**Hand-over after the visit to the off-road vehicle builder**

They build a side-by-side for trails and desert, and need a coilover shock absorber for the front suspension: spring and damper in one unit. Their present units fade on long rough runs, and owners cannot adjust them. Volume is 20,000 a year.

**Fit**
- An M12 bolt at each end, frame above and suspension arm below. They will set bracket widths to suit our eyes. Each end must swivel at least 5° each way.
- Bolt centres: no more than 720 mm apart at full droop, and able to close to 520 mm at full bump. At least 135 mm of travel before any bump cushion touches.
- Room: a round tunnel 120 mm across about the line between the bolts. On one side, 35° round from the frame bolt's axis, there is also a pocket 70 mm wide. It reaches 125 mm from that line and 205 mm down from the frame bolt.
- Mass: 7.5 kg at most, without oil.

**Loads and feel**
- 3 kN per unit at ride height; spring rate 20 to 28 N/mm.
- Hard landings put 13 kN through the bolts; the wheel dropping out puts 5 kN the other way.
- Damping at 1 m/s: 1.1 to 1.6 kN in compression, 1.6 to 2.3 kN in rebound.

**Adjustment**
- Owners reset ride height by at least 40 mm, measured at the shock, with it on the vehicle.
- Owners set compression firmness by hand, in at least 12 distinct steps.
- The vehicle sells in several weights. Dealers will change the spring rate with the damper sealed, from a small stock.

**Environment:** mud, grit, pressure washing, road salt, −25 to 45 °C.

**Cost:** 150 dollars at the factory gate.

**Maker:** a mid-sized suspension and hydraulics firm. It has presses, welding, CNC machining, tube bending, grinding, honing, assembly and a damper test bench. Regular suppliers cover mouldings, castings, extrusions, springs, forgings, sintered parts, heat treatment, plating, paint, seals and bearings.

## Design

**What the landings ask for**

I design for 15 kN on landing and 6 kN when the wheel drops out, a little over the brief. For oil pressure I allow 70 bar in the body and 45 bar in the reservoir, both estimates to be tested. The body goes to the frame and the rod to the arm, which puts the heavy end on the frame and beside the side pocket.

**Where the gas goes**

The rod displaces oil as it enters, so the damper needs a gas space. The simplest layout puts gas and floating piston in the main tube. At the minimum 135 mm of travel, with gas pressure rising by a third, the gas needs 109 cm³. That is 82 mm of a 41 mm bore, and still 58 mm with the bump stop crushed. With a 20 mm floating piston as well, the unit would close to about 520 mm, which leaves nothing in hand. It also leaves no outside passage for a hand adjuster, and that settles it.

A separate reservoir on a hose fits, but adds a hose, two fittings and a vehicle bracket. I put the reservoir in the pocket, parallel to the body and 82 mm from it, joined by a drilled bridge in the body cap. The displaced oil passes the adjuster there.

The rod is 16 mm. A 20 mm rod displaces 56% more oil. Even at 135 mm of travel it would lengthen this 45 mm bore reservoir by about 30 mm, to 212 mm below the frame bolt, past the pocket's 205 mm.

**Two springs, for the dealer's shelf**

One long spring would do the work and weigh about 0.3 kg less. But each vehicle weight would then need its own spring of about 2.7 kg. I stack a 324 mm main spring of 33.8 N/mm and a 146 mm tender of 74.7 N/mm. In series they give 33.8 × 74.7 / 108.5 = 23.3 N/mm. Changing only the tender, say from 60 to 110 N/mm, moves this from 21.6 to 25.9 N/mm.

The main spring is 11.5 mm wire, 106 mm outside; the tender is 11 mm wire, 96 mm outside. With the collar 50 mm in, the springs carry 3 kN at 73 mm into the stroke, and the load at bump contact is 4.8 kN. The tender then sees 8 × 4,790 × 85 / (π × 11³) = 779 MPa, or about 930 MPa with the curvature factor. I allow 1,120 MPa for peened, preset wire.

A glass-filled nylon divider centres one spring on the other. The retainer at the arm end slips over the 45 mm rod eye and bears on a wire ring, so the springs come off with the damper sealed.

**Ride height on a thread**

A stepped cam ring would have to climb 40 mm in less than a turn against the springs. An M50 × 2 thread on the body climbs 2 mm a turn and holds itself under load. A brass-tipped screw locks the aluminium collar against shaking.

The body tube is steel, about 1.6 kg. Aluminium would save about 1 kg, but the mass limit does not need it, and the cost aim favours drawn steel tube, honed and zinc plated. Its weakest ring is the inner thread relief under the outer thread: 15,000 N / 246 mm² = 61 MPa.

**Keeping the landing out of the rod**

A 37 mm polyurethane bump stop stands on the rod eye's face and meets the seal head after 150 mm. It crushes by up to 25 mm more. The blow passes from eye to stop to body, not along the rod. The highest pressure on the aluminium of the eyes is 15,000 / (22 × 7) = 97 MPa, in the rod eye.

In extension, a plate behind the piston meets a polyurethane bumper on a 48 mm spacer. The spacer holds piston and bush 87 mm apart between centres. Without it they would be 39 mm apart, and a side load at the eye would press more than twice as hard on the piston.

**Valves and the hand adjuster**

The piston has six 5 mm ports each way, closed by seven spring-steel shims a side. They are 0.15 mm thick for compression and 0.2 mm for rebound; stiffness goes with thickness cubed, so the second set is 2.4 times as stiff. A small bleed through the rod's end serves slow movement. I estimate 1.3 kN and 1.9 kN at 1 m/s.

In the reservoir base, slow oil passes between a needle and its seat, and fast oil lifts a shim valve beside them. The needle moves 1 mm in two turns, with eight clicks a turn. Nitrogen at 12 bar backs the floating piston and pushes the rod out with 1.2 × 201 = 241 N.

**How 20,000 a year are made**

- **Body cap and rod eye:** forged 6061, aged to T6, then machined. A block for the cap would measure 132 × 50 × 89 mm, and most of it would become chips. The reservoir base is a separate turned piece, so cap and base each turn about their own axis.
- **Retainer:** die cast, with draft and windows that need no side slides.
- **Divider and both stops:** moulded.
- **Rod:** 42CrMo4, turned, induction hardened, ground and hard chromed, with soft threads.
- **Eye spacers:** turned from hardened and tempered 42CrMo4, and zinc plated.
- **Collar, reservoir parts, seal head, spacer and valve bodies:** turned aluminium, with seal grooves to standard cords.
- **Shims and plates:** blanked from strip.
- **Seat bolt:** cold headed.
- **Adjuster needle:** turned from stainless steel.
- **Knob:** cut from fluted extrusion.
- **Suspension springs:** coiled, ground, peened, preset and powder coated.

Bearings, bush, seals, wear bands, wire rings, screws, lock nut and gas valve are bought.

**Order of assembly**

1. Press the bearings into both eyes between their retaining rings, and stick a spacer to each side of each ball with a drop of adhesive.
2. Screw the reservoir base to the cap; fit needle, valve, seat bolt and knob, then the reservoir tube.
3. Run the collar onto the body tube and screw the tube to the cap.
4. Put the bump stop and eye on the rod, then the seal head with its seals and spacer, then the piston stack and nut.
5. Fill the body, insert the rod and close the seal head.
6. Fill the reservoir and push in the floating piston until the oil runs free of air; shut its bleed screw.
7. Fit the end cap and wire ring, charge with gas and test.
8. Slide on springs, divider and retainer, and snap in the retainer's ring.

**Check against the brief**

- **Full droop, 720 mm at most:** met, 645 mm.
- **Closes to 520 mm:** met, 495 mm at bump contact and 470 mm with the stop crushed.
- **Travel, 135 mm:** met, 150 mm.
- **Tunnel and pocket:** met. The springs reach about 107 mm across when squeezed. The reservoir is 52 mm wide and reaches 108 mm out and 182 mm down. Its gap to the main spring is 3 mm, about half of which spring play and spread can use up.
- **Mass, 7.5 kg:** met, 6.6 kg.
- **Ride load and rate:** met, 3 kN within the stroke and 23.3 N/mm.
- **Ride height, 40 mm:** met, 54 mm of collar travel, all of it downward from the ride setting. The body's thread ends where the collar stands 50 mm in, and stops it there. Beyond about 65 mm inward, a crushed stop would take the tender past 1,120 MPa, curvature factor included, and its fatigue life would fall. At 110 mm a crushed stop would just close the tender. With a 110 N/mm tender, the main spring would pass 1,120 MPa from just over 50 mm inward, and a spring that breaks on the move can cost the driver control. Even at 50 mm a crushed stop takes the main spring to about 1,110 MPa with that tender, so its life is to be tested.
- **Landing and drop-out loads:** to be tested.
- **Damping:** to be tested. The wear bands' running allowance is still to be set: a tight band drags and a loose one leaks, so the test bench has to find it. The model doesn't have it yet, and draws the bands 0.02 mm a side clear of the bore.
- **No fade on long rough runs:** not shown. The heat the damper makes and sheds has to be worked out before release, and the damping measured with the oil hot.
- **Twelve steps by hand:** met in number, 16 clicks. The knob trims only slow compression, by an estimated 100 N, so how distinct the steps feel is to be tested.
- **Swivel, 5° each way:** met, about 9° at the frame and 6° at the arm. The lugs stand 2 mm and 3 mm a side beyond the bearing balls, so a close bracket would stop them. Two 5 mm spacers on each eye set the brackets to 25 mm and 20 mm inside. Tilted, the lugs need 9.5 cos 9° + 20 sin 9° = 12.5 mm and 8 cos 6° + 18 sin 6° = 9.8 mm a side, if the brackets' cheeks reach no more than 18 mm past the bolt toward the shock. The spacers also bend the bolt more. With 5 mm cheeks the arm from mid-cheek to the load on the frame eye's ball is 2.5 + 5 + 3.75 = 11.25 mm, so a landing gives 7,500 N × 11.25 mm = 84 N m, or about 500 MPa. Tightening to 80 N m adds about 300 MPa. A class 8.8 bolt yields at 640 MPa, so the fitting drawing must ask for class 10.9, good for 900 MPa, with plain shank through both cheeks.
- **Spring change with the damper sealed:** met. With the collar backed off, the retainer is pushed 5 mm to free its wire ring, and its 45.6 mm hole then passes the 45 mm rod eye.
- **Cold, heat, mud, grit, pressure washing and salt:** to be tested. The floating piston has 8 mm for oil shrinkage.
- **150 dollars:** not costed. Suppliers' prices and our own machine and assembly times at 20,000 a year must be added up before release. The steel tube, forgings, die-cast retainer and moulded divider serve it.

One trade-off remains: gas pressure rises 33% by bump contact, but 41% with the stop crushed. A hazard also stays open. At the ride setting the body guides the divider only from about ride height inward; further out the spring stack stands free, and the divider's funnel has to lead it back on, which is to be tested with the stack swaying as on rough ground. If it catches, the divider needs a longer sleeve toward the frame.

design.py (build123d, millimetres) builds the pieces and their assembly, and ends with product, the parts list, where each made piece names the folder of its shop programs. Its other words: bodies: what moves as one, the first standing still; joins: how the copies of a body hold; joints: a tree, each at 0 in the pose drawn; after: joints that move first; holds_by: the pair that keeps a setting, or hand, or load; stops: copies that meet at the end of a range; followers: pushed along until they touch; springs: their two ends; order: each copy with the way it comes from, and how far; show: about six seconds of the product at work; gas: the working gas of a hot-air engine; stands: false if it is held, hung or bolted down; mounted: what a wall, door or bench holds; part_of: the larger machine; yearly: how many are made in a year; spec: the ratings, loads, sizes and flows of such a product; lead: screwed in along its way; aside: pushed off its place meanwhile. Part 1 of 2:

FILE: design.py
"""Coilover shock absorber with a piggyback reservoir, fully extended. Round pieces are built about z, the shock's axis."""
import math

from build123d import *


# Stations along the shock, from the middle of the body eye
CAP_X, COLLAR_X, BUMP_X, RETAINER_X, ROD_EYE_X = 43, 70, 537, 556, 645
FLOAT_X = 82  # leaves 8 for the oil to shrink down to -30 C
# Turns about the shock's axis, from upright toward the front
RES_TURN, ROD_EYE_TURN, COLLAR_TURN, RETAINER_TURN, MAIN_TURN, TENDER_TURN = -30, 25, 243, 215, -160, -50

# Body tube and reservoir tube
TUBE_D, TUBE_L, NECK_D, NECK_L = 50, 336, 47.6, 5
BODY_PITCH, BODY_THREAD_L = 2, 99  # the thread's end stops the collar 50 in, to spare the springs
BODY_THREAD, COLLAR_THREAD = (47.8, TUBE_D, 0.4), (50.3, 48, 0.3)  # M50 x 2: root, crest, flat at the root
RES_D, RES_L, RES_OFFSET = 52, 134, 82
BORE, RES_BORE = 41, 45
TUBE_THREAD, RES_THREAD, SPIGOT_PITCH = 44, 48, 1.5
SPIGOT_L, SPIGOT_THREAD_L, SPIGOT_RING_Z, SPIGOT_PLAY = 26, 13, 20, 0.1
RELIEF_W, RELIEF, FINE_RELIEF, LEAD_IN_Z = 3.15, 2.4, 1.4, 18.5
CORD, CORD_W, CORD_DEEP = 2.5, 3.15, 2  # large O-rings and their grooves
FINE_CORD, FINE_W, FINE_DEEP = 1.5, 2, 1.2  # small O-rings and their grooves
O_RINGS = {"Tube": (BORE - 2 * CORD_DEEP, CORD), "Reservoir": (RES_BORE - 2 * CORD_DEEP, CORD), "Face": (42, 2),
           "Nipple": (13.5, FINE_CORD), "Needle": (5.5, FINE_CORD), "Valve": (33.5, FINE_CORD)}  # bore and cord
EDGE, REAM = 0.5, 0.2

# Eyes: width, thickness, tip radius, length from the root to the bolt
BODY_LUG, ROD_LUG = (44, 19, 20, 29), (40, 16, 18, 37)
LUG_R, LUG_TAPER_L, EYE_CLOCK = 3, 14, 35
# ISO 12240-1 bearings GEG12 and GE12 for M12 bolts: outside, ring width, ball, ball width
BOLT_D, BODY_BEARING, ROD_BEARING = 12, (26, 9, 22, 15), (22, 7, 18, 10)
BODY_TILT, ROD_TILT = 9, 6  # in brackets 25 and 20 wide inside
EYE_SPACER = (15, 20, 5)  # across at the ball, across at the bracket, length
# Spiral retaining rings in DIN 472 grooves, which have no lugs to foul the ball. By bore: thickness, groove, wall
CLIPS = {26: (1.2, 27.2, 2.2), 22: (1, 23, 1.9)}
CLIP_PLAY, EYE_CHAMFER = 0.1, 0.8
BEARING_GRIP = 0.02  # N7 seats

# Body cap
PLATE_T, BRIDGE_W, BRIDGE_R, BOSS_D, STEP_D, STEP_T = 14, 22, 10, 38, 50, 6
HUB_D, HUB_H, GALLERY_D, GALLERY_H, SOCKET_H, SOCKET_TAP = 20, 5, 36, 2.5, 12.5, 11
FACE_RING_D, FACE_W, FACE_DEEP = 41, 2.7, 1.5
DUCT_D, DUCT_L, PORT_D, RISER_D, RISER_R = 9, 87, 8, 6, 16.5  # oil way through the bridge
PLUG_D, PLUG_PITCH, PLUG_L, PLUG_TAP = 10, 1, 8, 11  # DIN 906
CLICKS, CLICK_R, DIMPLE_D = 8, 14, 2.4

# Reservoir base: the spigot is a piece apart from the cap, since the lathe can thread only one
BASE_D, BASE_T = 51, 5
# The nipple's thread bears 38 kN at 0.6 of yield, against 14 kN from tightening to 80 N m and 10 kN of oil pressure
NIPPLE_THREAD, NIPPLE_PITCH, NIPPLE_L, NOSE_D, NOSE_RING_Z = 24, 1, 10, 16, -17
CUP_D, CUP_Z, FEEDS, FEED_D, FEED_R = 36, 13, 4, 4, 15  # the feed holes also take the pin spanner
CHAMBER_Z, GUIDE_D, GUIDE_Z, CROSS_D, CROSS_Z = -5.5, 8, -12.5, 2.5, -1.5

# Compression adjuster
KNOB_D, KNOB_L, KNOB_GAP, KNOB_CHAMFER, FLUTES, FLUTE_D, FLUTE_DEEP = 35, 14, 1, 1.5, 16, 6, 0.4
ADJUST_THREAD, ADJUST_PITCH, ADJUST_LIFT, ADJUST_RELIEF_W, LAND_L, LAND_PLAY = 6, 0.5, 0.5, 1.1, 5.5, 0.04
STEM_D, STEM_L, STEM_FLAT, FLAT_L, CONE_L, CONE_TIP = 5, 7, 2, 6, 3, 2
SET_D, SET_L, SET_Z, BALL_D, POCKET_D, POCKET_L = 4, 12, -9.5, 4, 4.2, 11
SEAT_D, SEAT_PITCH, SEAT_IN, SEAT_THREAD_L, HEAD_AF, HEAD_H = 4, 1, 11, 13, 18, 4

# Damping valves: outside, thickness, ports each way, port, port radius, depth of the feed channels
PISTON, VALVE = (BORE - 0.4, 16, 6, 5, 14.5, 3), (CUP_D - 0.1, 8, 6, 4, 13, 1.5)
STUB_D, SHIM_BORE, CLAMP_D, CLAMP_T, BACKUP_D, BACKUP_T = 12, 12.1, 16, 1, 30, 3
# The piston's stack is thin for compression and thick for rebound: about 1.3 and 1.9 kN at 1 m/s, over 12 bar of nitrogen.
# The reservoir valve's thick stack keeps the oil behind the piston under pressure, and one thin shim lets it return.
THIN, THICK = 0.15, 0.2
MAIN_STACK, VALVE_STACK, CHECK_SHIM = (36, 36, 36, 32, 32, 28, 28), (32, 32, 32, 28, 28), 32
BAND_W, BAND_T, BAND_GAP = 8, 1.5, 1

# Rod, drawn before 0.02 of chrome
ROD_D, ROD_UNDER = 16, 0.06
STUB_PITCH, STUB_THREAD_L, STUB_OUT, NUT_AF, NUT_H, NUT_L = 1.25, 20, 3, 18, 10.8, 14.4
STUD_D, STUD_PITCH, STUD_CORE, STUD_L, STUD_TAP, STUD_DRILL = 12, 1.25, 10.8, 21, 24, 28
BLEED_D, BLEED_L, JET_D, JET_Z = 6, 52, 2, 3
CENTRE_L = 4  # 60 degree centre hole in the stud

# Seal head
GLAND_D, GLAND_H = 46, 8
RIM_D, RIM_T, RIM_CONE = 49, 1, 2  # seats on the tube and leads the divider onto it
BUSH_D, BUSH_L, SEAL_D, SEAL_H, SEAL_ROOM, WIPER_D, WIPER_H, LIP_D, LIP_T, LIP_GRIP = 18, 15, 24, 5, 6, 22, 4, 16.5, 1, 1
# The top-out spacer keeps the seal in, backs the bumper, and holds piston and bush 87 apart at full extension
SPACER_D, SPACER_BORE, SPACER_L, SPACER_FIT_D, SPACER_GRIP = 36, 18, 48, 28, 0.06
BUMPER_D, BUMPER_H, BUMPER_IN, BUMPER_BEAD, BUMPER_PLAY = 30, 8, 4, 0.6, 0.2
SPANNER_D, SPANNER_R, SPANNER_L = 5, 17, 6

# Reservoir's inside
FLOAT_L, FLOAT_PLAY, FLOAT_CUP_D, FLOAT_CROWN, FLOAT_RING_Z, FLOAT_BAND_Z = 20, 0.4, 38, 7, 3, 9
VENT_D, VENT_PITCH, VENT_L, VENT_HEAD_D, VENT_HEAD_H, VENT_KEY = 6, 1, 8, 10.5, 3.3, 4  # ISO 7380 bleed screw; its thread also takes the setting rod
VENT_SEAL = (6.7, 8.25, 11, 1, 0.15)  # bonded seal M6: lip, web, outside, thickness, squeeze
LID_IN, MOUTH = 4, 1
LID_T, LID_STEP, LID_RING_Z, LID_CUP_D = 11, 2, 2.5, 36
WIRE_D, WIRE_R, WIRE_GAP, WIRE_TURN = 2.5, 1.4, 16, 110  # DIN 7993 B45 and A45, and the radius of their grooves
WIRE_FLAT, WIRE_RAMP = 0.8, 3  # the groove's inner flank leads the O-rings back into the bore
GAS_D, GAS_PITCH, GAS_CORE, GAS_L = 9.73, 0.907, 8.8, 8

# Collar, retainer, rod eye and bump stop
COLLAR_D, COLLAR_T, COLLAR_R, PILOT_H, PILOT_PLAY, PINS, PIN_D = 96, 12, 1.5, 10, 0.6, 10, 6.5
PIN_L, COLLAR_MOUTH = 15, 51  # the holes lie in solid metal, which a 6 mm bar presses with 80 MPa at 20 N m
LOCK_D, LOCK_PITCH, LOCK_L, LOCK_TIP_D, LOCK_TIP_L, LOCK_IN = 6, 1, 12, 2.9, 1.4, 9  # lock screw at the foot of one pin hole
DRAFT, CAST_R, GATE_FLAT = 3, 0.8, 0.5
SEAT_OD, SEAT_T, SKIRT_H, SKIRT_WALL, PAD_D, PAD_H = 94, 5, 18, 2, 7, 1.2
BELL_D, BELL_END_D, BELL_L, BELL_R = 77, 70, 50, 7
FLOOR_D, FLOOR_Z = 62.5, 42
WINDOWS, WINDOW_W, WINDOW_Z, WINDOW_R, WINDOW_FLOOR, WINDOW_FLARE = 5, 16, 19, 6, 29.5, 35
EYE_D, EYE_L, EYE_IN = 45, 34, 2  # the rod eye's round end seats the bump stop, and the retainer slips over it
KEEP_Z, KEEP_GAP, KEEP_ROOM = 47.5, 5, 0.3  # the wire ring behind the retainer
BUMP_TOP_D, BUMP_D, BUMP_CONE, BUMP_R, BUMP_GRIP = 32, 42, 18, 3, 0.8

MAIN, TENDER, MAIN_L = (11.5, 106, 6.25, 4), (11, 96, 3.25, 1.8), 324
DIVIDER_D, DIVIDER_T, DIVIDER_LIP, DIVIDER_WALL = 100, 4, 7, 2.5  # centres one spring on the other
SLIDER_BORE, SLIDER_L, SLIDER_WALL, FUNNEL_D, FUNNEL_L = 51, 8, 3.5, 59, 10  # its hub rides on the body under load
SHEAR_MODULUS, SPRING_PLAY = 81500, 1.6
PRELOAD_OUT, PRELOAD_IN = 4, 49.5  # the collar's travel each way, inward to just short of the thread's end; there the springs carry 3 kN about 73 into the stroke
DETENT = (0.5, 4, 6, 2.5)

# Sizes that follow
AXIS_Z = MAIN[1] / 2
TUBE_END_X = CAP_X + TUBE_L
COLLAR_PHASE = (CAP_X + NECK_L + BODY_PITCH / 2 - COLLAR_X) % BODY_PITCH
COLLAR_LEAD = (COLLAR_MOUTH - COLLAR_THREAD[1]) / 2
MAIN_X = COLLAR_X + COLLAR_T
DIVIDER_X = MAIN_X + MAIN_L
TENDER_X = DIVIDER_X + DIVIDER_T
MAIN_PILOT, TENDER_PILOT = (outer - 2 * wire - SPRING_PLAY for wire, outer, _, _ in (MAIN, TENDER))
TENDER_L = RETAINER_X - TENDER_X
STROKE = BUMP_X - TUBE_END_X - GLAND_H
MAIN_RATE, TENDER_RATE = (SHEAR_MODULUS * wire**4 / (8 * coils * (outer - wire) ** 3) for wire, outer, coils, _ in (MAIN, TENDER))  # N/mm
MAIN_TRAVEL = round(STROKE * TENDER_RATE / (MAIN_RATE + TENDER_RATE))
TENDER_TRAVEL = STROKE - MAIN_TRAVEL
FLOAT_STROKE = round(STROKE * (ROD_D / RES_BORE) ** 2, 1)
ROD_END_X = RETAINER_X + BELL_L + EYE_IN - EYE_L
EYE_RING_Z = BELL_L + EYE_IN - KEEP_Z
BUMP_L = ROD_END_X - BUMP_X
SEAL_Z = BUSH_L + LIP_T + WIPER_H - GLAND_H
SPACER_Z = SEAL_Z + SEAL_ROOM
SPACER_IN = SPIGOT_L - SPACER_Z
BUMPER_Z = SPIGOT_L + SPACER_L - BUMPER_IN
SHOULDER_X = TUBE_END_X - BUMPER_Z - BUMPER_H
ROD_L = ROD_END_X - SHOULDER_X
COMPRESSION_L, REBOUND_L = (BACKUP_T + CLAMP_T + len(MAIN_STACK) * t for t in (THIN, THICK))
PISTON_X = SHOULDER_X - COMPRESSION_L - PISTON[1]
STUB_L = round(COMPRESSION_L + REBOUND_L + PISTON[1] + NUT_L + STUB_OUT)
HUB_Z = -PLATE_T - HUB_H
KNOB_Z = -PLATE_T - KNOB_GAP
STEM_Z = KNOB_Z - HUB_H
LAND_Z = GUIDE_Z + ADJUST_LIFT
SEAT_Z = CUP_Z - SEAT_IN
CONE_Z = SEAT_Z - ADJUST_LIFT - CONE_L * (STEM_D - SEAT_D) / (STEM_D - CONE_TIP)
VALVE_Z = CUP_Z + 2 * CLAMP_T + THIN
HEAD_Z = VALVE_Z + VALVE[1] + len(VALVE_STACK) * THICK + CLAMP_T
SEAT_L = HEAD_Z - SEAT_Z
BALL_Z = -PLATE_T - math.sqrt(BALL_D**2 - DIMPLE_D**2) / 2
DETENT_L = BALL_Z - BALL_D / 2 - (KNOB_Z - POCKET_L)
WIRE_Z = RES_L - LID_IN - LID_STEP + WIRE_D / 2
WIRE_SHIFT = WIRE_R - WIRE_D / 2
RISER_X = RES_OFFSET - RISER_R
LID_X = CAP_X + BASE_T + RES_L - LID_IN - LID_T
OIL_ROOM, GAS_ROOM = FLOAT_X - CAP_X - BASE_T - SPIGOT_L, LID_X - FLOAT_X - FLOAT_L
LOCK_HOLE = Pos(Z=COLLAR_T / 2) * Rot(Y=90)
SLOPE = math.tan(math.radians(DRAFT))
UP, DOWN = (Align.CENTER, Align.CENTER, Align.MIN), (Align.CENTER, Align.CENTER, Align.MAX)


def half_section(*points):
    """Half section through (diameter, z) points."""
    with BuildSketch(Plane.XZ) as half:
        Polygon(*[(d / 2, z) for d, z in points], align=None)
    return half.sketch


def circles(builder, *diameters):
    return [e for e in builder.edges().filter_by(GeomType.CIRCLE) if any(abs(2 * e.radius - d) < 0.01 for d in diameters)]


def groove(d0, d1, z, width):
    revolve(half_section((d0, z), (d1, z), (d1, z + width), (d0, z + width)), Axis.Z, mode=Mode.SUBTRACT)


def wire_seat(d, z, *room):
    """A wire ring's round seat about the diameter d, with the room beside it."""
    with BuildSketch(Plane.XZ) as seat:
        with Locations((d / 2, z)):
            Circle(WIRE_R)
        if room:
            Polygon(*[(across / 2, along) for across, along in room], align=None)
    revolve(seat.sketch, Axis.Z, mode=Mode.SUBTRACT)


def drill(at, along, d, depth):
    """A blind hole with the drill's point."""
    with Locations(Plane(at, z_dir=along)):
        Cylinder(d / 2, depth, align=UP, mode=Mode.SUBTRACT)
        with Locations((0, 0, depth)):
            Cone(d / 2, 0, 0.3 * d, align=UP, mode=Mode.SUBTRACT)


def spigot(thread, bore, z=0):
    """Outline of a screwed tube plug, from its shoulder at z to its tip."""
    land = bore - SPIGOT_PLAY
    return [(thread, z), (thread, z + SPIGOT_THREAD_L - 1), (land, z + SPIGOT_THREAD_L + 0.5), (land, z + SPIGOT_L - 1), (land - 1, z + SPIGOT_L)]


def spigot_grooves(thread, bore, z=0):
    groove(thread - RELIEF, thread, z, RELIEF_W)
    groove(bore - 2 * CORD_DEEP, bore, z + SPIGOT_RING_Z, CORD_W)


def socket(thread, bore):
    """Outline of a tube's threaded mouth, with its relief and the O-ring's lead-in."""
    return [(thread, 0), (thread, SPIGOT_THREAD_L), (thread + 0.4, SPIGOT_THREAD_L), (thread + 0.4, SPIGOT_THREAD_L + RELIEF_W),
            (thread - 0.6, SPIGOT_THREAD_L + RELIEF_W), (bore, LEAD_IN_Z)]


def lug_outline(lug):
    """The eye's outline about its bolt; the root lies toward +y."""
    width, _, tip, length = lug
    with BuildSketch() as outline:
        Circle(tip)
        with Locations((0, LUG_TAPER_L)):
            Rectangle(width, length - LUG_TAPER_L, align=(Align.CENTER, Align.MIN))
        lean = math.atan2(width / 2, LUG_TAPER_L) - math.asin(tip / math.hypot(width / 2, LUG_TAPER_L))
        x, y = tip * math.cos(lean), -tip * math.sin(lean)
        Polygon((x, y), (width / 2, LUG_TAPER_L), (-width / 2, LUG_TAPER_L), (-x, y), align=None)
    return outline.sketch


def eye_lug(lug, bearing):
    """An eye that hangs from z = 0, its bolt along x."""
    width, thick, tip, length = lug
    bore, seat = bearing[:2]
    clip, floor = CLIPS[bore][:2]
    bolt = Plane.YZ.shift_origin((0, 0, -length))
    with BuildPart() as eye:
        with BuildSketch():
            RectangleRounded(thick, width, LUG_R)
        extrude(amount=-length - tip)
        extrude(bolt * lug_outline(lug), thick, both=True, mode=Mode.INTERSECT)
        with Locations(bolt.offset(thick / 2), bolt.reverse().offset(thick / 2)):
            CounterSinkHole((bore - BEARING_GRIP) / 2, bore / 2 + EYE_CHAMFER, thick / 2, 90)
        with Locations(bolt.offset(seat / 2), bolt.reverse().offset(seat / 2)):
            Cylinder(floor / 2, clip + CLIP_PLAY, align=UP, mode=Mode.SUBTRACT)  # DIN 472 grooves
    return eye.part


def cap_outline(boss):
    with BuildSketch() as outline:
        Circle(TUBE_D / 2)
        Rectangle(RES_OFFSET, BRIDGE_W, align=(Align.MIN, Align.CENTER))
        with Locations((RES_OFFSET, 0)):
            Circle(boss / 2)
        fillet([v for v in outline.vertices() if abs(abs(v.Y) - BRIDGE_W / 2) < 0.01], BRIDGE_R)
    return outline.sketch


def make_body_cap():
    lug = Location((0, 0, -PLATE_T), (0, 0, EYE_CLOCK)) * eye_lug(BODY_LUG, BODY_BEARING)
    with BuildPart() as cap:
        extrude(cap_outline(BOSS_D), -PLATE_T)
        extrude(cap_outline(STEP_D), -STEP_T)
        add(lug)
        revolve(half_section((0, 0), *spigot(TUBE_THREAD, BORE), (0, SPIGOT_L)), Axis.Z)
        spigot_grooves(TUBE_THREAD, BORE)
        with Locations((RES_OFFSET, 0, -PLATE_T)):
            Cylinder(HUB_D / 2, HUB_H, align=DOWN)
            with PolarLocations(CLICK_R, CLICKS, 180 / CLICKS):
                Cone(DIMPLE_D / 2, 0, DIMPLE_D / 2, align=UP, mode=Mode.SUBTRACT)
        with Locations((RES_OFFSET, 0, 0)):
            Hole(NOSE_D / 2)
            for d, depth in (GALLERY_D, GALLERY_H), (NIPPLE_THREAD, SOCKET_TAP), (NIPPLE_THREAD - NIPPLE_PITCH, SOCKET_H):
                Cylinder(d / 2, depth, align=DOWN, mode=Mode.SUBTRACT)
        with Locations((RES_OFFSET, 0, -SOCKET_H)):
            Cone(NOSE_D / 2, NOSE_D / 2 + EDGE, EDGE, align=DOWN, mode=Mode.SUBTRACT)  # lead-in for the O-ring
        with BuildSketch(Plane((RES_OFFSET, 0, 0))):
            Circle(FACE_RING_D / 2 + FACE_W)
            Circle(FACE_RING_D / 2, mode=Mode.SUBTRACT)
        extrude(amount=-FACE_DEEP, mode=Mode.SUBTRACT)
        drill((-TUBE_D / 2, 0, -PLATE_T / 2), (1, 0, 0), DUCT_D, DUCT_L)
        with Locations(Plane((-TUBE_D / 2, 0, -PLATE_T / 2), z_dir=(1, 0, 0))):
            Cylinder(PLUG_D / 2, PLUG_TAP, align=UP, mode=Mode.SUBTRACT)
        with Locations((RISER_X, 0, 0)):
            Cylinder(RISER_D / 2, (PLATE_T + DUCT_D) / 2, align=DOWN, mode=Mode.SUBTRACT)
        drill((0, 0, SPIGOT_L), (0, 0, -1), PORT_D, SPIGOT_L + PLATE_T / 2)
    return cap.part


def thread_turn(root, crest, flat):
    """One turn of the preload thread's 60 degree groove."""
    mouth = crest + math.copysign(EDGE / 2, crest - root)
    wide = flat + abs(mouth - root) * math.tan(math.radians(30))
    with BuildPart() as turn:
        sweep(half_section((root, -flat / 2), (mouth, -wide / 2), (mouth, wide / 2), (root, flat / 2)), Helix(BODY_PITCH, BODY_PITCH, root / 2), is_frenet=True)
    return turn.part


def make_body_tube():
    mouth, turn = socket(TUBE_THREAD, BORE), thread_turn(*BODY_THREAD)
    with BuildPart() as tube:
        revolve(half_section((NECK_D, 0), (NECK_D, NECK_L), (TUBE_D, NECK_L + (TUBE_D - NECK_D) / 2), (TUBE_D, TUBE_L - EDGE), (TUBE_D - 2 * EDGE, TUBE_L),
                             *[(d, TUBE_L - z) for d, z in mouth], *reversed(mouth)), Axis.Z)
        with Locations(*[(0, 0, z) for z in range(NECK_L - BODY_PITCH, BODY_THREAD_L, BODY_PITCH)]):
            add(turn, mode=Mode.SUBTRACT)
    return tube.part


def make_reservoir_tube():
    with BuildPart() as tube:
        revolve(half_section((RES_D - 2 * EDGE, 0), (RES_D, EDGE), (RES_D, RES_L - EDGE), (RES_D - 2 * EDGE, RES_L), (RES_BORE + 2 * MOUTH, RES_L),
                             (RES_BORE, RES_L - 2 * MOUTH), *reversed(socket(RES_THREAD, RES_BORE))), Axis.Z)
        root, flat = RES_BORE + WIRE_D, WIRE_Z - WIRE_FLAT
        wire_seat(root - 2 * WIRE_R, WIRE_Z, (RES_BORE - 1, WIRE_Z), (RES_BORE, flat - WIRE_RAMP), (root, flat), (root, WIRE_Z))
    return tube.part

def nipple():
    """Outline of the reservoir base's back, from the nose to the flange."""
    nose = NOSE_D - LAND_PLAY
    return [(nose - 2 * EDGE, HUB_Z), (nose, HUB_Z + 2 * EDGE), (nose, -NIPPLE_L), (NIPPLE_THREAD - 2 * EDGE, -NIPPLE_L), (NIPPLE_THREAD, EDGE - NIPPLE_L), (NIPPLE_THREAD, 0), (STEP_D, 0), (BASE_D, BASE_T / 2)]

def make_reservoir_base():
    core = STUB_D - SEAT_PITCH
    with BuildPart() as base:
        revolve(half_section((ADJUST_THREAD, HUB_Z), *nipple(), (BASE_D, BASE_T), *spigot(RES_THREAD, RES_BORE, BASE_T),
                             (CUP_D + 2 * EDGE, BASE_T + SPIGOT_L), (CUP_D, BASE_T + SPIGOT_L - 2 * EDGE), (CUP_D, CUP_Z), (STUB_D, CUP_Z), (STUB_D, CUP_Z - SEAT_THREAD_L),
                             (core, CUP_Z - SEAT_THREAD_L), (core, CHAMBER_Z), (GUIDE_D, CHAMBER_Z - 0.3 * (core - GUIDE_D)), (GUIDE_D, GUIDE_Z + EDGE),
                             (GUIDE_D - REAM, GUIDE_Z + EDGE), (GUIDE_D - REAM, GUIDE_Z), (ADJUST_THREAD, GUIDE_Z)), Axis.Z)
        spigot_grooves(RES_THREAD, RES_BORE, BASE_T)
        groove(NIPPLE_THREAD - FINE_RELIEF, NIPPLE_THREAD, -GALLERY_H, GALLERY_H)
        groove(NOSE_D - 2 * FINE_DEEP, NOSE_D, NOSE_RING_Z, FINE_W)
        with Locations((0, 0, CUP_Z)), PolarLocations(FEED_R, FEEDS, 180 / FEEDS):
            Cylinder(FEED_D / 2, CUP_Z, align=DOWN, mode=Mode.SUBTRACT)
        with Locations(Plane((0, 0, CROSS_Z), z_dir=(-1, 0, 0))):
            Cylinder(CROSS_D / 2, NIPPLE_THREAD / 2, align=UP, mode=Mode.SUBTRACT)
    return base.part


def make_adjuster_needle():
    land = GUIDE_D - LAND_PLAY
    with BuildPart() as needle:
        revolve(half_section((0, STEM_Z - STEM_L), (STEM_D - LAND_PLAY, STEM_Z - STEM_L), (STEM_D - LAND_PLAY, STEM_Z), (ADJUST_THREAD, STEM_Z), (ADJUST_THREAD, LAND_Z), (land - 2 * EDGE, LAND_Z),
                             (land, LAND_Z + 2 * EDGE), (land, LAND_Z + LAND_L), (STEM_D, LAND_Z + LAND_L), (STEM_D, CONE_Z), (CONE_TIP, CONE_Z + CONE_L), (0, CONE_Z + CONE_L)), Axis.Z)
        groove(STEM_D, ADJUST_THREAD, LAND_Z - ADJUST_RELIEF_W, ADJUST_RELIEF_W)
        groove(GUIDE_D - 2 * FINE_DEEP, GUIDE_D, LAND_Z + (LAND_L - FINE_W) / 2, FINE_W)
        with Locations((STEM_FLAT, 0, STEM_Z - STEM_L + FLAT_L)):
            Box(STEM_D, STEM_D, STEM_L, align=(Align.MIN, Align.CENTER, Align.MAX), mode=Mode.SUBTRACT)  # flat for the set screw
    return needle.part


def make_knob():
    with BuildPart() as knob:
        Cylinder(KNOB_D / 2, KNOB_L, align=DOWN)
        chamfer(knob.edges().sort_by(Axis.Z)[0], KNOB_CHAMFER)
        with PolarLocations((KNOB_D + FLUTE_D) / 2 - FLUTE_DEEP, FLUTES, 180 / FLUTES):
            Hole(FLUTE_D / 2)
        Hole(HUB_D / 2 + EDGE, HUB_H)
        Hole(STEM_D / 2, HUB_H + STEM_L + EDGE)
        drill((-CLICK_R, 0, 0), (0, 0, -1), POCKET_D, POCKET_L)
        with Locations(Plane((0, 0, SET_Z), z_dir=(1, 0, 0))):
            Cylinder(SET_D / 2, KNOB_D / 2, align=UP, mode=Mode.SUBTRACT)
    return knob.part


def make_seat_bolt():
    with BuildPart() as bolt:
        with BuildSketch():
            RegularPolygon(HEAD_AF / 2, 6, major_radius=False)
        extrude(amount=HEAD_H)
        Cylinder((STUB_D - SPIGOT_PLAY) / 2, SEAT_L, align=DOWN)
        Hole(SEAT_D / 2)
    return bolt.part


def ported_disc(sizes, root, width):
    """Every other port is fed from each face by a channel that passes under that face's shims."""
    d, thick, ports, port, radius, deep = sizes
    with BuildPart() as disc:
        Cylinder(d / 2, thick, align=UP)
        chamfer(disc.edges().filter_by(GeomType.CIRCLE), EDGE)
        Hole(STUB_D / 2)
        groove(root, d, (thick - width) / 2, width)
        with PolarLocations(radius, 2 * ports):
            Hole(port / 2)
        for z, start in (0, 0), (thick - deep, 180 / ports):
            with BuildSketch(Plane.XY.offset(z)):
                with PolarLocations(radius + d / 4, ports, start):
                    SlotCenterToCenter(d / 2, port)
            extrude(amount=deep, mode=Mode.SUBTRACT)
    return disc.part


def make_piston():
    return ported_disc(PISTON, BORE - 2 * BAND_T, BAND_W)


def make_valve_plate():
    return ported_disc(VALVE, CUP_D - 2 * FINE_DEEP, FINE_W)


def ring(d, bore, height):
    with BuildPart() as flat:
        Cylinder(d / 2, height, align=UP)
        Hole(bore / 2)
    return flat.part


def make_shim(d, thickness):
    return ring(d, SHIM_BORE, thickness)


def make_clamp_ring():
    return ring(CLAMP_D, SHIM_BORE, CLAMP_T)


def make_backup_plate():
    return ring(BACKUP_D, SHIM_BORE, BACKUP_T)


def spacer_nose():
    """Outline of the top-out spacer's pressed end."""
    fit = SPACER_FIT_D + SPACER_GRIP
    return [(fit - EDGE, -SPACER_IN), (fit, 2 * EDGE - SPACER_IN), (fit, 0)]


def make_top_out_spacer():
    floor = SPACER_L - BUMPER_IN
    with BuildPart() as spacer:
        revolve(half_section((SPACER_BORE, -SPACER_IN), *spacer_nose(), (SPACER_D, 0), (SPACER_D, SPACER_L - EDGE), (SPACER_D - 2 * EDGE, SPACER_L),
                             (BUMPER_D + 2 * EDGE, SPACER_L), (BUMPER_D, SPACER_L - 2 * EDGE), (BUMPER_D, floor), (SPACER_BORE, floor)), Axis.Z)
        groove(BUMPER_D, BUMPER_D + 2 * BUMPER_BEAD, floor, FINE_W)
    return spacer.part


def make_top_out_bumper():
    """Its bead snaps behind the spacer's lip."""
    d, bead_h, lean = BUMPER_D - BUMPER_PLAY, FINE_W - BUMPER_PLAY, SLOPE * BUMPER_H
    with BuildPart() as bumper:
        revolve(half_section((SPACER_BORE + lean, 0), (d, 0), (d + 2 * BUMPER_BEAD, bead_h / 2), (d + 2 * BUMPER_BEAD, bead_h), (d, bead_h), (d - lean, BUMPER_H), (SPACER_BORE, BUMPER_H)), Axis.Z)
    return bumper.part


def rod_seat():
    """Outline of the piston's seat, from the end of the nut's thread."""
    seat, end = STUB_D - LAND_PLAY, STUB_THREAD_L - STUB_L
    return [(STUB_D, end), (seat, end + EDGE), (seat, 0)]


def make_rod():
    d = ROD_D - ROD_UNDER
    with BuildPart() as rod:
        revolve(half_section((0, -STUB_L), (STUB_D - 2, -STUB_L), (STUB_D, 1 - STUB_L), *rod_seat(), (d - EDGE, 0), (d, EDGE), (d, ROD_L - 2 * EDGE), (d - EDGE, ROD_L),
                             (STUD_D, ROD_L), (STUD_D, ROD_L + STUD_L - 1), (STUD_D - 2, ROD_L + STUD_L), (0, ROD_L + STUD_L)), Axis.Z)
        groove(STUD_D - RELIEF, STUD_D, ROD_L, RELIEF_W)
        with Locations((0, 0, ROD_L + STUD_L)):
            Cone(0, CENTRE_L * math.tan(math.radians(30)), CENTRE_L, align=DOWN, mode=Mode.SUBTRACT)
        drill((0, 0, -STUB_L), (0, 0, 1), BLEED_D, BLEED_L)
        with Locations(Plane.YZ.shift_origin((0, 0, JET_Z))):
            Hole(JET_D / 2)
    return rod.part


def gland_seats():
    """Outline of the seats of spacer, seal and bush, with their lead-ins."""
    return [(SPACER_FIT_D + EDGE, SPIGOT_L), (SPACER_FIT_D, SPIGOT_L - EDGE), (SPACER_FIT_D, SPACER_Z - EDGE), (SEAL_D + EDGE, SPACER_Z - EDGE), (SEAL_D, SPACER_Z - 3 * EDGE),
            (SEAL_D, SEAL_Z), (BUSH_D + EDGE, SEAL_Z), (BUSH_D, SEAL_Z - 2 * EDGE), (BUSH_D, SEAL_Z - BUSH_L)]


def gland_flange():
    return [(GLAND_D - 2 * EDGE, -GLAND_H), (GLAND_D, EDGE - GLAND_H), (GLAND_D, -RIM_T - RIM_CONE), (RIM_D, -RIM_T), (RIM_D, 0)]


def make_seal_head():
    with BuildPart() as head:
        revolve(half_section((WIPER_D, -GLAND_H), *gland_flange(), *spigot(TUBE_THREAD, BORE), *gland_seats(),
                             (LIP_D, SEAL_Z - BUSH_L), (LIP_D, WIPER_H - GLAND_H), (WIPER_D, WIPER_H - GLAND_H)), Axis.Z)
        spigot_grooves(TUBE_THREAD, BORE)
        for side in -1, 1:
            drill((side * SPANNER_R, 0, -GLAND_H), (0, 0, 1), SPANNER_D, SPANNER_L)
    return head.part


def make_floating_piston():
    d = RES_BORE - FLOAT_PLAY
    with BuildPart() as piston:
        Cylinder(d / 2, FLOAT_L, align=UP)
        chamfer(piston.edges().filter_by(GeomType.CIRCLE), EDGE)
        with Locations((0, 0, FLOAT_L)):
            Hole(FLOAT_CUP_D / 2, FLOAT_L - FLOAT_CROWN)
        Hole(VENT_D / 2)
        groove(RES_BORE - 2 * CORD_DEEP, d, FLOAT_RING_Z, CORD_W)
        groove(RES_BORE - 2 * BAND_T, d, FLOAT_BAND_Z, BAND_W)
    return piston.part


def make_end_cap():
    d, seat_z = RES_BORE - SPIGOT_PLAY, LID_T - LID_STEP + WIRE_R
    step = d - 2 * WIRE_R
    with BuildPart() as lid:
        revolve(half_section((GAS_D, LID_T - GAS_L), (LID_CUP_D, LID_T - GAS_L), (LID_CUP_D, 0), (d - 2 * EDGE, 0), (d, 2 * EDGE), (d, seat_z), (step, seat_z), (step, LID_T), (GAS_D, LID_T)), Axis.Z)
        wire_seat(d, seat_z)
        groove(RES_BORE - 2 * CORD_DEEP, d, LID_RING_Z, CORD_W)
    return lid.part


def make_collar():
    top, minor, turn = COLLAR_T + PILOT_H, COLLAR_THREAD[1], thread_turn(*COLLAR_THREAD)
    with BuildPart() as collar:
        revolve(half_section((minor, COLLAR_LEAD), (COLLAR_MOUTH, 0), (COLLAR_D, 0), (COLLAR_D, COLLAR_T), (MAIN_PILOT, COLLAR_T), (MAIN_PILOT, top),
                             (COLLAR_MOUTH, top), (minor, top - COLLAR_LEAD)), Axis.Z)
        fillet([e for e in circles(collar, COLLAR_D, MAIN_PILOT) if abs(e.center().Z - COLLAR_T) > 1], COLLAR_R)
        with Locations(*[(0, 0, z + COLLAR_PHASE) for z in range(-BODY_PITCH, top, BODY_PITCH)]):
            add(turn, mode=Mode.SUBTRACT)
        for k in range(PINS):
            out = Vector(1, 0, 0).rotate(Axis.Z, k * 360 / PINS)
            drill(out * COLLAR_D / 2 + (0, 0, COLLAR_T / 2), -out, PIN_D, PIN_L if k else LOCK_IN)
        with Locations(LOCK_HOLE):
            Cylinder(LOCK_D / 2, COLLAR_D / 2, align=UP, mode=Mode.SUBTRACT)
    return collar.part


def retainer_scallops():
    """Scallops run in from the closed end and break through the wall as windows."""
    length = 2 * BELL_L
    with BuildPart() as scallop:
        with BuildSketch(Plane((WINDOW_FLOOR, 0, WINDOW_Z), (0, 1, 0), (1, 0, SLOPE))) as floor:
            Polygon((-WINDOW_W / 2, 0), (WINDOW_W / 2, 0), (WINDOW_W / 2 + SLOPE * length, length), (-WINDOW_W / 2 - SLOPE * length, length), align=None)
            fillet(floor.vertices().group_by(Axis.Y)[0], WINDOW_R)
        extrude(amount=BELL_D / 2 + 2 - WINDOW_FLOOR, taper=-WINDOW_FLARE)
    return [Rot(Z=k * 360 / WINDOWS) * scallop.part for k in range(WINDOWS)]


def retainer_inside():
    skirt, hole = TENDER_PILOT - SLOPE * SKIRT_H, EYE_D + PILOT_PLAY
    return [(skirt - 2 * SKIRT_WALL, -SKIRT_H), (FLOOR_D, FLOOR_Z), (hole + PILOT_PLAY, FLOOR_Z), (hole, KEEP_Z - WIRE_R - EDGE)]


def make_retainer():
    """Pushed toward the springs it frees its wire ring, and then slips off over the rod eye."""
    skirt, recess, seat_z = TENDER_PILOT, EYE_D + 2 * WIRE_R, KEEP_Z + WIRE_SHIFT
    scallops = retainer_scallops()
    with BuildPart() as cup:
        revolve(half_section(*reversed(retainer_inside()), (skirt - SLOPE * SKIRT_H, -SKIRT_H), (skirt, 0), (SEAT_OD, 0), (SEAT_OD - SLOPE * SEAT_T, SEAT_T),
                             (BELL_D, SEAT_T), (BELL_END_D, BELL_L), (recess + 2 * KEEP_ROOM, BELL_L), (recess, seat_z), (EYE_D + PILOT_PLAY, seat_z)), Axis.Z)
        wire_seat(EYE_D, seat_z)
        fillet(circles(cup, BELL_END_D), BELL_R)
        fillet(circles(cup, BELL_D, FLOOR_D, skirt), CAST_R)
        with Locations((0, 0, SEAT_T)), PolarLocations((SEAT_OD - PAD_D) / 2 - EDGE, WINDOWS):
            Cone(PAD_D / 2, PAD_D / 2 - PAD_H, PAD_H, align=UP)  # ejector pads
        add(scallops, mode=Mode.SUBTRACT)
        with Locations(Plane((SEAT_OD / 2 - GATE_FLAT, 0, 0), z_dir=(1, 0, SLOPE / 2))):
            Box(SEAT_OD / 3, SEAT_OD / 3, 2, align=UP, mode=Mode.SUBTRACT)  # where the gate is trimmed off
    return cup.part


def make_rod_eye():
    lug = eye_lug(ROD_LUG, ROD_BEARING)
    with BuildPart() as eye:
        Cylinder(EYE_D / 2, EYE_L, align=UP)
        chamfer(eye.edges().sort_by(Axis.Z)[-1], EDGE)
        wire_seat(EYE_D + 2 * WIRE_SHIFT, EYE_RING_Z)
        add(lug)
        drill((0, 0, EYE_L), (0, 0, -1), STUD_CORE, STUD_DRILL)
        with Locations((0, 0, EYE_L)):
            Hole(STUD_D / 2, STUD_TAP)
    return eye.part


def make_eye_spacer():
    """Keeps the bracket off the lug; slim at the ball, wide at the bracket."""
    inner, outer, length = EYE_SPACER
    with BuildPart() as spacer:
        Cone(inner / 2, outer / 2, length, align=UP)
        Hole((BOLT_D + REAM) / 2)
    return spacer.part


def make_bump_stop():
    bore = ROD_D - BUMP_GRIP
    with BuildPart() as stop:
        revolve(half_section((bore - SLOPE * BUMP_L / 2, 0), (BUMP_TOP_D, 0), (BUMP_D, BUMP_CONE), (BUMP_D - 2 * SLOPE * (BUMP_L - BUMP_CONE), BUMP_L), (bore, BUMP_L)), Axis.Z)
        fillet([e for e in stop.edges().filter_by(GeomType.CIRCLE) if ROD_D < 2 * e.radius < BUMP_D - 0.1], BUMP_R)
    return stop.part


def make_divider():
    lean, top, end, hub = SLOPE * DIVIDER_LIP, DIVIDER_T + DIVIDER_LIP, DIVIDER_T + SLIDER_L, SLIDER_BORE + 2 * SLIDER_WALL
    main, tender, mouth = MAIN_PILOT - 2 * DIVIDER_WALL, TENDER_PILOT - 2 * DIVIDER_WALL, FUNNEL_D + DIVIDER_WALL
    with BuildPart() as divider:
        revolve(half_section((SLIDER_BORE, 0), (FUNNEL_D, -FUNNEL_L), (mouth, -FUNNEL_L), (mouth + lean, 0), (main, 0), (main + lean, -DIVIDER_LIP), (MAIN_PILOT - lean, -DIVIDER_LIP), (MAIN_PILOT, 0),
                             (DIVIDER_D, 0), (DIVIDER_D - lean / 4, DIVIDER_T), (TENDER_PILOT, DIVIDER_T), (TENDER_PILOT - lean, top), (tender + lean, top), (tender, DIVIDER_T),
                             (hub, DIVIDER_T), (hub - lean, end), (SLIDER_BORE + lean, end)), Axis.Z)
        fillet(circles(divider, mouth + lean, main, MAIN_PILOT, TENDER_PILOT, tender, hub), EDGE)
    return divider.part


def make_main_spring():
    return ring(MAIN[1], MAIN[1] - 2 * MAIN[0], MAIN_L)


def make_tender_spring():
    return ring(TENDER[1], TENDER[1] - 2 * TENDER[0], TENDER_L)


def make_detent_spring():
    return ring(DETENT[1], DETENT[1] - 2 * DETENT[0], DETENT_L)


# Bought parts
def make_bearing_ring(bearing):
    d, width, ball, _ = bearing
    with BuildPart() as outer:
        Cylinder(d / 2, width)
        Sphere(ball / 2, mode=Mode.SUBTRACT)
    return outer.part


def make_bearing_ball(bearing):
    _, _, ball, width = bearing
    with BuildPart() as inner:
        Sphere(ball / 2 - 0.03)
        Cylinder(ball, width, mode=Mode.INTERSECT)
        Hole(BOLT_D / 2)
    return inner.part


def make_retaining_ring(bore):
    """Its two flat turns are drawn as one split ring."""
    thick, d, wall = CLIPS[bore]
    with BuildPart() as clip:
        Cylinder(d / 2, thick, align=UP)
        Hole(d / 2 - wall)
        Box(d, wall, thick, align=(Align.MIN, Align.CENTER, Align.MIN), mode=Mode.SUBTRACT)
    return clip.part


def make_o_ring(bore, cord):
    with BuildPart() as seal:
        Torus((bore + cord) / 2, cord / 2)
    return seal.part


def make_wire_ring(d, gap):
    with BuildPart() as wire:
        Torus(d / 2, WIRE_D / 2, major_angle=360 - math.degrees(2 * gap / d))
    return wire.part


def make_bleed_screw():
    with BuildPart() as screw:
        Cylinder(VENT_D / 2, VENT_L, align=DOWN)
        Cylinder(VENT_HEAD_D / 2, VENT_HEAD_H, align=UP)
        fillet(screw.edges().sort_by(Axis.Z)[-1], VENT_HEAD_H - EDGE)
        with BuildSketch(Plane.XY.offset(VENT_HEAD_H)):
            RegularPolygon(VENT_KEY / 2, 6, major_radius=False)
        extrude(amount=-VENT_KEY / 2, mode=Mode.SUBTRACT)
    return screw.part


def make_bonded_seal_ring():
    _, web, d, thick, _ = VENT_SEAL
    return ring(d, web, thick)


def make_bonded_seal_lip():
    bore, web, _, thick, squeeze = VENT_SEAL
    crest = (bore + web) / 2
    with BuildPart() as lip:
        revolve(half_section((bore, thick / 2), (crest, -squeeze), (web, 0), (web, thick), (crest, thick + squeeze)), Axis.Z)
    return lip.part

def make_band(bore):
    with BuildPart() as band:
        Cylinder(bore / 2 - 0.02, BAND_W - 0.1)
        Hole(bore / 2 - BAND_T)
        Box(bore, BAND_GAP, BAND_W, align=(Align.MIN, Align.CENTER, Align.CENTER), mode=Mode.SUBTRACT)
    return band.part


def make_rod_seal():
    lip, middle = ROD_D - LIP_GRIP, (ROD_D + SEAL_D) / 2
    with BuildPart() as cup:
        revolve(half_section((ROD_D + 0.2, 0), (SEAL_D - 0.2, 0), (SEAL_D, SEAL_H - 1), (SEAL_D - 1, SEAL_H), (middle + 1.5, SEAL_H), (middle, SEAL_H / 2),
                             (middle - 1.5, SEAL_H), (ROD_D + 1, SEAL_H), (lip, SEAL_H - 1)), Axis.Z)
    return cup.part

def make_wiper():
    with BuildPart() as wiper:
        revolve(half_section((ROD_D + 1, 0), (WIPER_D, 0), (WIPER_D, WIPER_H - 1), (ROD_D + 4, WIPER_H - 1), (ROD_D + 3, WIPER_H / 2), (ROD_D + 1, WIPER_H), (ROD_D - LIP_GRIP, WIPER_H)), Axis.Z)
    return wiper.part


def make_lock_nut():
    with BuildPart() as nut:
        with BuildSketch():
            RegularPolygon(NUT_AF / 2, 6, major_radius=False)
        extrude(amount=NUT_H)
        Cylinder(NUT_AF / 2 - EDGE, NUT_L, align=UP)
        Hole(STUB_D / 2)
    return nut.part


def socket_screw(d, length):
    key = d // 2
    with BuildPart() as screw:
        Cylinder(d / 2, length, align=DOWN)
        chamfer(screw.edges().filter_by(GeomType.CIRCLE), d / 10)
        with BuildSketch():
            RegularPolygon(key / 2, 6, major_radius=False)
        extrude(amount=-key, mode=Mode.SUBTRACT)
    return screw.part


def make_lock_screw():
    with BuildPart() as screw:
        add(Pos(Z=LOCK_L) * socket_screw(LOCK_D, LOCK_L - LOCK_TIP_L))
        Cylinder(LOCK_TIP_D / 2, LOCK_TIP_L, align=UP)  # the brass tip is drawn as part of the screw
    return screw.part


def make_ball():
    with BuildPart() as ball:
        Sphere(BALL_D / 2)
    return ball.part


def axis_at(x, turn=RES_TURN):
    """A place on the shock's axis: z toward the rod eye, x turned from upright."""
    return Location((x, 0, AXIS_Z), (turn, 0, 0)) * Plane(origin=(0, 0, 0), x_dir=(0, 0, 1), z_dir=(1, 0, 0)).location


def res_at(x):
    return axis_at(x) * Pos(RES_OFFSET, 0, 0)


FLIP, ACROSS = Rot(X=180), Rot(Y=90)
BASE = res_at(CAP_X)
KNOB = BASE * Rot(Z=-90 - 180 / CLICKS)
GLAND = axis_at(TUBE_END_X) * FLIP
BODY_EYE = axis_at(0, RES_TURN + EYE_CLOCK) * ACROSS
ROD_EYE = axis_at(ROD_EYE_X, ROD_EYE_TURN) * ACROSS
DETENT_AT = KNOB * Pos(-CLICK_R, 0, 0)
VENT_AT = res_at(FLOAT_X + FLOAT_CROWN)
LOCK_AT = axis_at(COLLAR_X, COLLAR_TURN) * LOCK_HOLE * Pos(Z=TUBE_D / 2)
COMPRESSION, REBOUND = axis_at(PISTON_X + PISTON[1]), axis_at(PISTON_X) * FLIP
STACKS = [(COMPRESSION, MAIN_STACK, THIN), (REBOUND, MAIN_STACK, THICK), (BASE * Pos(Z=VALVE_Z) * FLIP, [CHECK_SHIM], THIN), (BASE * Pos(Z=VALVE_Z + VALVE[1]), VALVE_STACK, THICK)]
SHIMS = [((d, t), face * Pos(Z=k * t)) for face, stack, t in STACKS for k, d in enumerate(stack)]
BACKUPS = [COMPRESSION * Pos(Z=COMPRESSION_L - BACKUP_T), REBOUND * Pos(Z=REBOUND_L - BACKUP_T)]
CLAMPS = [place * Pos(Z=-CLAMP_T) for place in BACKUPS] + [BASE * Pos(Z=z) for z in (CUP_Z, CUP_Z + CLAMP_T, HEAD_Z - CLAMP_T)]
RING_Z = SPIGOT_RING_Z + CORD_W / 2

if __name__ == "__main__":
    shim = {size: make_shim(*size) for size, _ in SHIMS}
    clip, small_clip, backup, clamp = make_retaining_ring(BODY_BEARING[0]), make_retaining_ring(ROD_BEARING[0]), make_backup_plate(), make_clamp_ring()
    o_ring = {name: make_o_ring(*size) for name, size in O_RINGS.items()}
    eye_spacer = make_eye_spacer()
    assembly = Compound(children=[
        axis_at(CAP_X) * make_body_cap(),  # Body cap-1
        axis_at(CAP_X, COLLAR_TURN) * make_body_tube(),  # Body tube-1
        axis_at(COLLAR_X, COLLAR_TURN) * make_collar(),  # Collar-1
        LOCK_AT * make_lock_screw(),  # Lock screw-1
        axis_at(MAIN_X, MAIN_TURN) * make_main_spring(),  # Main spring-1
        axis_at(DIVIDER_X) * make_divider(),  # Divider-1
        axis_at(TENDER_X, TENDER_TURN) * make_tender_spring(),  # Tender spring-1
        axis_at(RETAINER_X, RETAINER_TURN) * make_retainer(),  # Retainer-1
        axis_at(RETAINER_X + KEEP_Z) * make_wire_ring(EYE_D, KEEP_GAP),  # Retainer ring-1
        axis_at(SHOULDER_X) * make_rod(),  # Rod-1
        axis_at(ROD_EYE_X - ROD_LUG[3], ROD_EYE_TURN) * FLIP * make_rod_eye(),  # Rod eye-1
        axis_at(BUMP_X) * make_bump_stop(),  # Bump stop-1
        GLAND * make_seal_head(),  # Seal head-1
        GLAND * Pos(Z=SEAL_Z - BUSH_L) * ring(BUSH_D, ROD_D, BUSH_L),  # Rod bush-1
        GLAND * Pos(Z=SEAL_Z) * make_rod_seal(),  # Rod seal-1
        GLAND * Pos(Z=WIPER_H - GLAND_H) * FLIP * make_wiper(),  # Wiper-1
        GLAND * Pos(Z=SPIGOT_L) * make_top_out_spacer(),  # Top-out spacer-1
        GLAND * Pos(Z=BUMPER_Z) * make_top_out_bumper(),  # Top-out bumper-1
        axis_at(PISTON_X) * make_piston(),  # Piston-1
        axis_at(PISTON_X + PISTON[1] / 2) * make_band(BORE),  # Piston band-1
        *[place * shim[size] for size, place in SHIMS if size == (36, THIN)],  # Thin shim 36
        *[place * shim[size] for size, place in SHIMS if size == (32, THIN)],  # Thin shim 32
        *[place * shim[size] for size, place in SHIMS if size == (28, THIN)],  # Thin shim 28
        *[place * shim[size] for size, place in SHIMS if size == (36, THICK)],  # Thick shim 36
        *[place * shim[size] for size, place in SHIMS if size == (32, THICK)],  # Thick shim 32
        *[place * shim[size] for size, place in SHIMS if size == (28, THICK)],  # Thick shim 28
        *[place * clamp for place in CLAMPS],  # Clamp ring
        *[place * backup for place in BACKUPS],  # Backup plate
        REBOUND * Pos(Z=REBOUND_L) * make_lock_nut(),  # Piston nut-1
        axis_at(CAP_X - PLATE_T / 2) * Pos(EDGE - TUBE_D / 2, 0, 0) * Rot(Y=-90) * socket_screw(PLUG_D, PLUG_L),  # Duct plug-1
        BASE * make_reservoir_base(),  # Reservoir base-1
        BASE * Pos(Z=BASE_T) * make_reservoir_tube(),  # Reservoir tube-1
        BASE * Pos(Z=VALVE_Z) * make_valve_plate(),  # Valve plate-1
        BASE * Pos(Z=HEAD_Z) * make_seat_bolt(),  # Seat bolt-1
        KNOB * make_adjuster_needle(),  # Adjuster needle-1
        KNOB * Pos(Z=KNOB_Z) * make_knob(),  # Knob-1
        KNOB * Pos(STEM_FLAT + SET_L, 0, KNOB_Z + SET_Z) * ACROSS * socket_screw(SET_D, SET_L),  # Set screw-1
        DETENT_AT * Pos(Z=BALL_Z) * make_ball(),  # Detent ball-1
        DETENT_AT * Pos(Z=KNOB_Z - POCKET_L) * make_detent_spring(),  # Detent spring-1
        res_at(FLOAT_X) * make_floating_piston(),  # Floating piston-1
        res_at(FLOAT_X + FLOAT_BAND_Z + BAND_W / 2) * make_band(RES_BORE),  # Float band-1
        VENT_AT * make_bonded_seal_ring(),  # Bonded seal ring-1
        VENT_AT * make_bonded_seal_lip(),  # Bonded seal lip-1
        VENT_AT * Pos(Z=VENT_SEAL[3]) * make_bleed_screw(),  # Bleed screw-1
        res_at(LID_X) * make_end_cap(),  # End cap-1
        res_at(LID_X + LID_T) * socket_screw(GAS_D, GAS_L),  # Gas valve-1
        BASE * Pos(Z=BASE_T + WIRE_Z) * Rot(Z=WIRE_TURN) * make_wire_ring(RES_BORE, WIRE_GAP),  # Wire ring-1
        *[place * Pos(Z=RING_Z) * o_ring["Tube"] for place in (axis_at(CAP_X), GLAND)],  # Tube O-ring
        *[res_at(x) * o_ring["Reservoir"] for x in (CAP_X + BASE_T + RING_Z, FLOAT_X + FLOAT_RING_Z + CORD_W / 2, LID_X + LID_RING_Z + CORD_W / 2)],  # Reservoir O-ring
        BASE * Pos(Z=-FACE_DEEP / 2) * o_ring["Face"],  # Face O-ring-1
        BASE * Pos(Z=NOSE_RING_Z + FINE_W / 2) * o_ring["Nipple"],  # Nipple O-ring-1
        BASE * Pos(Z=LAND_Z + LAND_L / 2) * o_ring["Needle"],  # Needle O-ring-1
        BASE * Pos(Z=VALVE_Z + VALVE[1] / 2) * o_ring["Valve"],  # Valve O-ring-1
        BODY_EYE * make_bearing_ring(BODY_BEARING),  # Body bearing ring-1
        BODY_EYE * make_bearing_ball(BODY_BEARING),  # Body bearing ball-1
        ROD_EYE * make_bearing_ring(ROD_BEARING),  # Rod bearing ring-1
        ROD_EYE * make_bearing_ball(ROD_BEARING),  # Rod bearing ball-1
        *[place * Pos(Z=BODY_BEARING[1] / 2) * clip for place in (BODY_EYE, BODY_EYE * FLIP)],  # Retaining ring
        *[place * Pos(Z=ROD_BEARING[1] / 2) * small_clip for place in (ROD_EYE, ROD_EYE * FLIP)],  # Small retaining ring
        *[place * Pos(Z=bearing[3] / 2) * eye_spacer for eye, bearing in ((BODY_EYE, BODY_BEARING), (ROD_EYE, ROD_BEARING)) for place in (eye, eye * FLIP)],  # Eye spacer
    ])


def made(folder, material, finish, *threads):
    return {"folder": folder, "material": material, "finish": finish, **({"threads": list(threads)} if threads else {})}


def thread(male, d, pitch, z0, z1, x=0):
    return {"male": male, "d": d, "pitch": pitch, "from": [x, 0, z0], "to": [x, 0, z1]}


def bought(name, material, finish, grams, **more):
    return {"bought": name, "material": material, "finish": finish, "grams": grams, **more}


def put(copies, way, travel):
    return {"put": [copies] if isinstance(copies, str) else copies, "from": list(way), "travel": travel}


def first(copy):
    return {"put": [copy]}


def stretched(copy):
    return {"put": [copy], "in_place": "opened"}


def point(place, z=0):
    return list((place * Pos(Z=z)).position)


ALU, SPRINGY, BRIGHT = "aluminium 6061-T6", "stainless spring steel 301", "aluminium"
RIGHT, LEFT = Vector(1, 0, 0), Vector(-1, 0, 0)
BODY_BOLT, ROD_BOLT, OUTWARD, SET_WAY, LOCK_WAY = (Plane(place).z_dir for place in (BODY_EYE, ROD_EYE, BASE * ACROSS, KNOB * ACROSS, LOCK_AT))
SHIM_KINDS = {(d, t): f"{kind} shim {d}" for kind, t in (("Thin", THIN), ("Thick", THICK)) for d in MAIN_STACK}
SHIM_NAMES = [f"{SHIM_KINDS[size]}-{[s for s, _ in SHIMS[:k + 1]].count(size)}" for k, (size, _) in enumerate(SHIMS)]
N = len(MAIN_STACK)
ON_ROD = ["Backup plate-1", "Clamp ring-1", *SHIM_NAMES[N - 1::-1], "@piston", *SHIM_NAMES[N:2 * N], "Clamp ring-2", "Backup plate-2", "Piston nut-1"]
IN_BASE = ["@needle", "Clamp ring-3", "Clamp ring-4", SHIM_NAMES[2 * N], "@plate", *SHIM_NAMES[2 * N + 1:], "Clamp ring-5", "Seat bolt-1"]
CLICK_RANGE = 360 * ADJUST_LIFT / ADJUST_PITCH

# The body and the reservoir hold 5-weight oil, and 12 bar of nitrogen behind the floating piston; neither is drawn
product = {
    "name": "Coilover shock absorber",
    "yearly": 20000,
    "part_of": "off-road vehicle's front suspension",
    "stands": False,
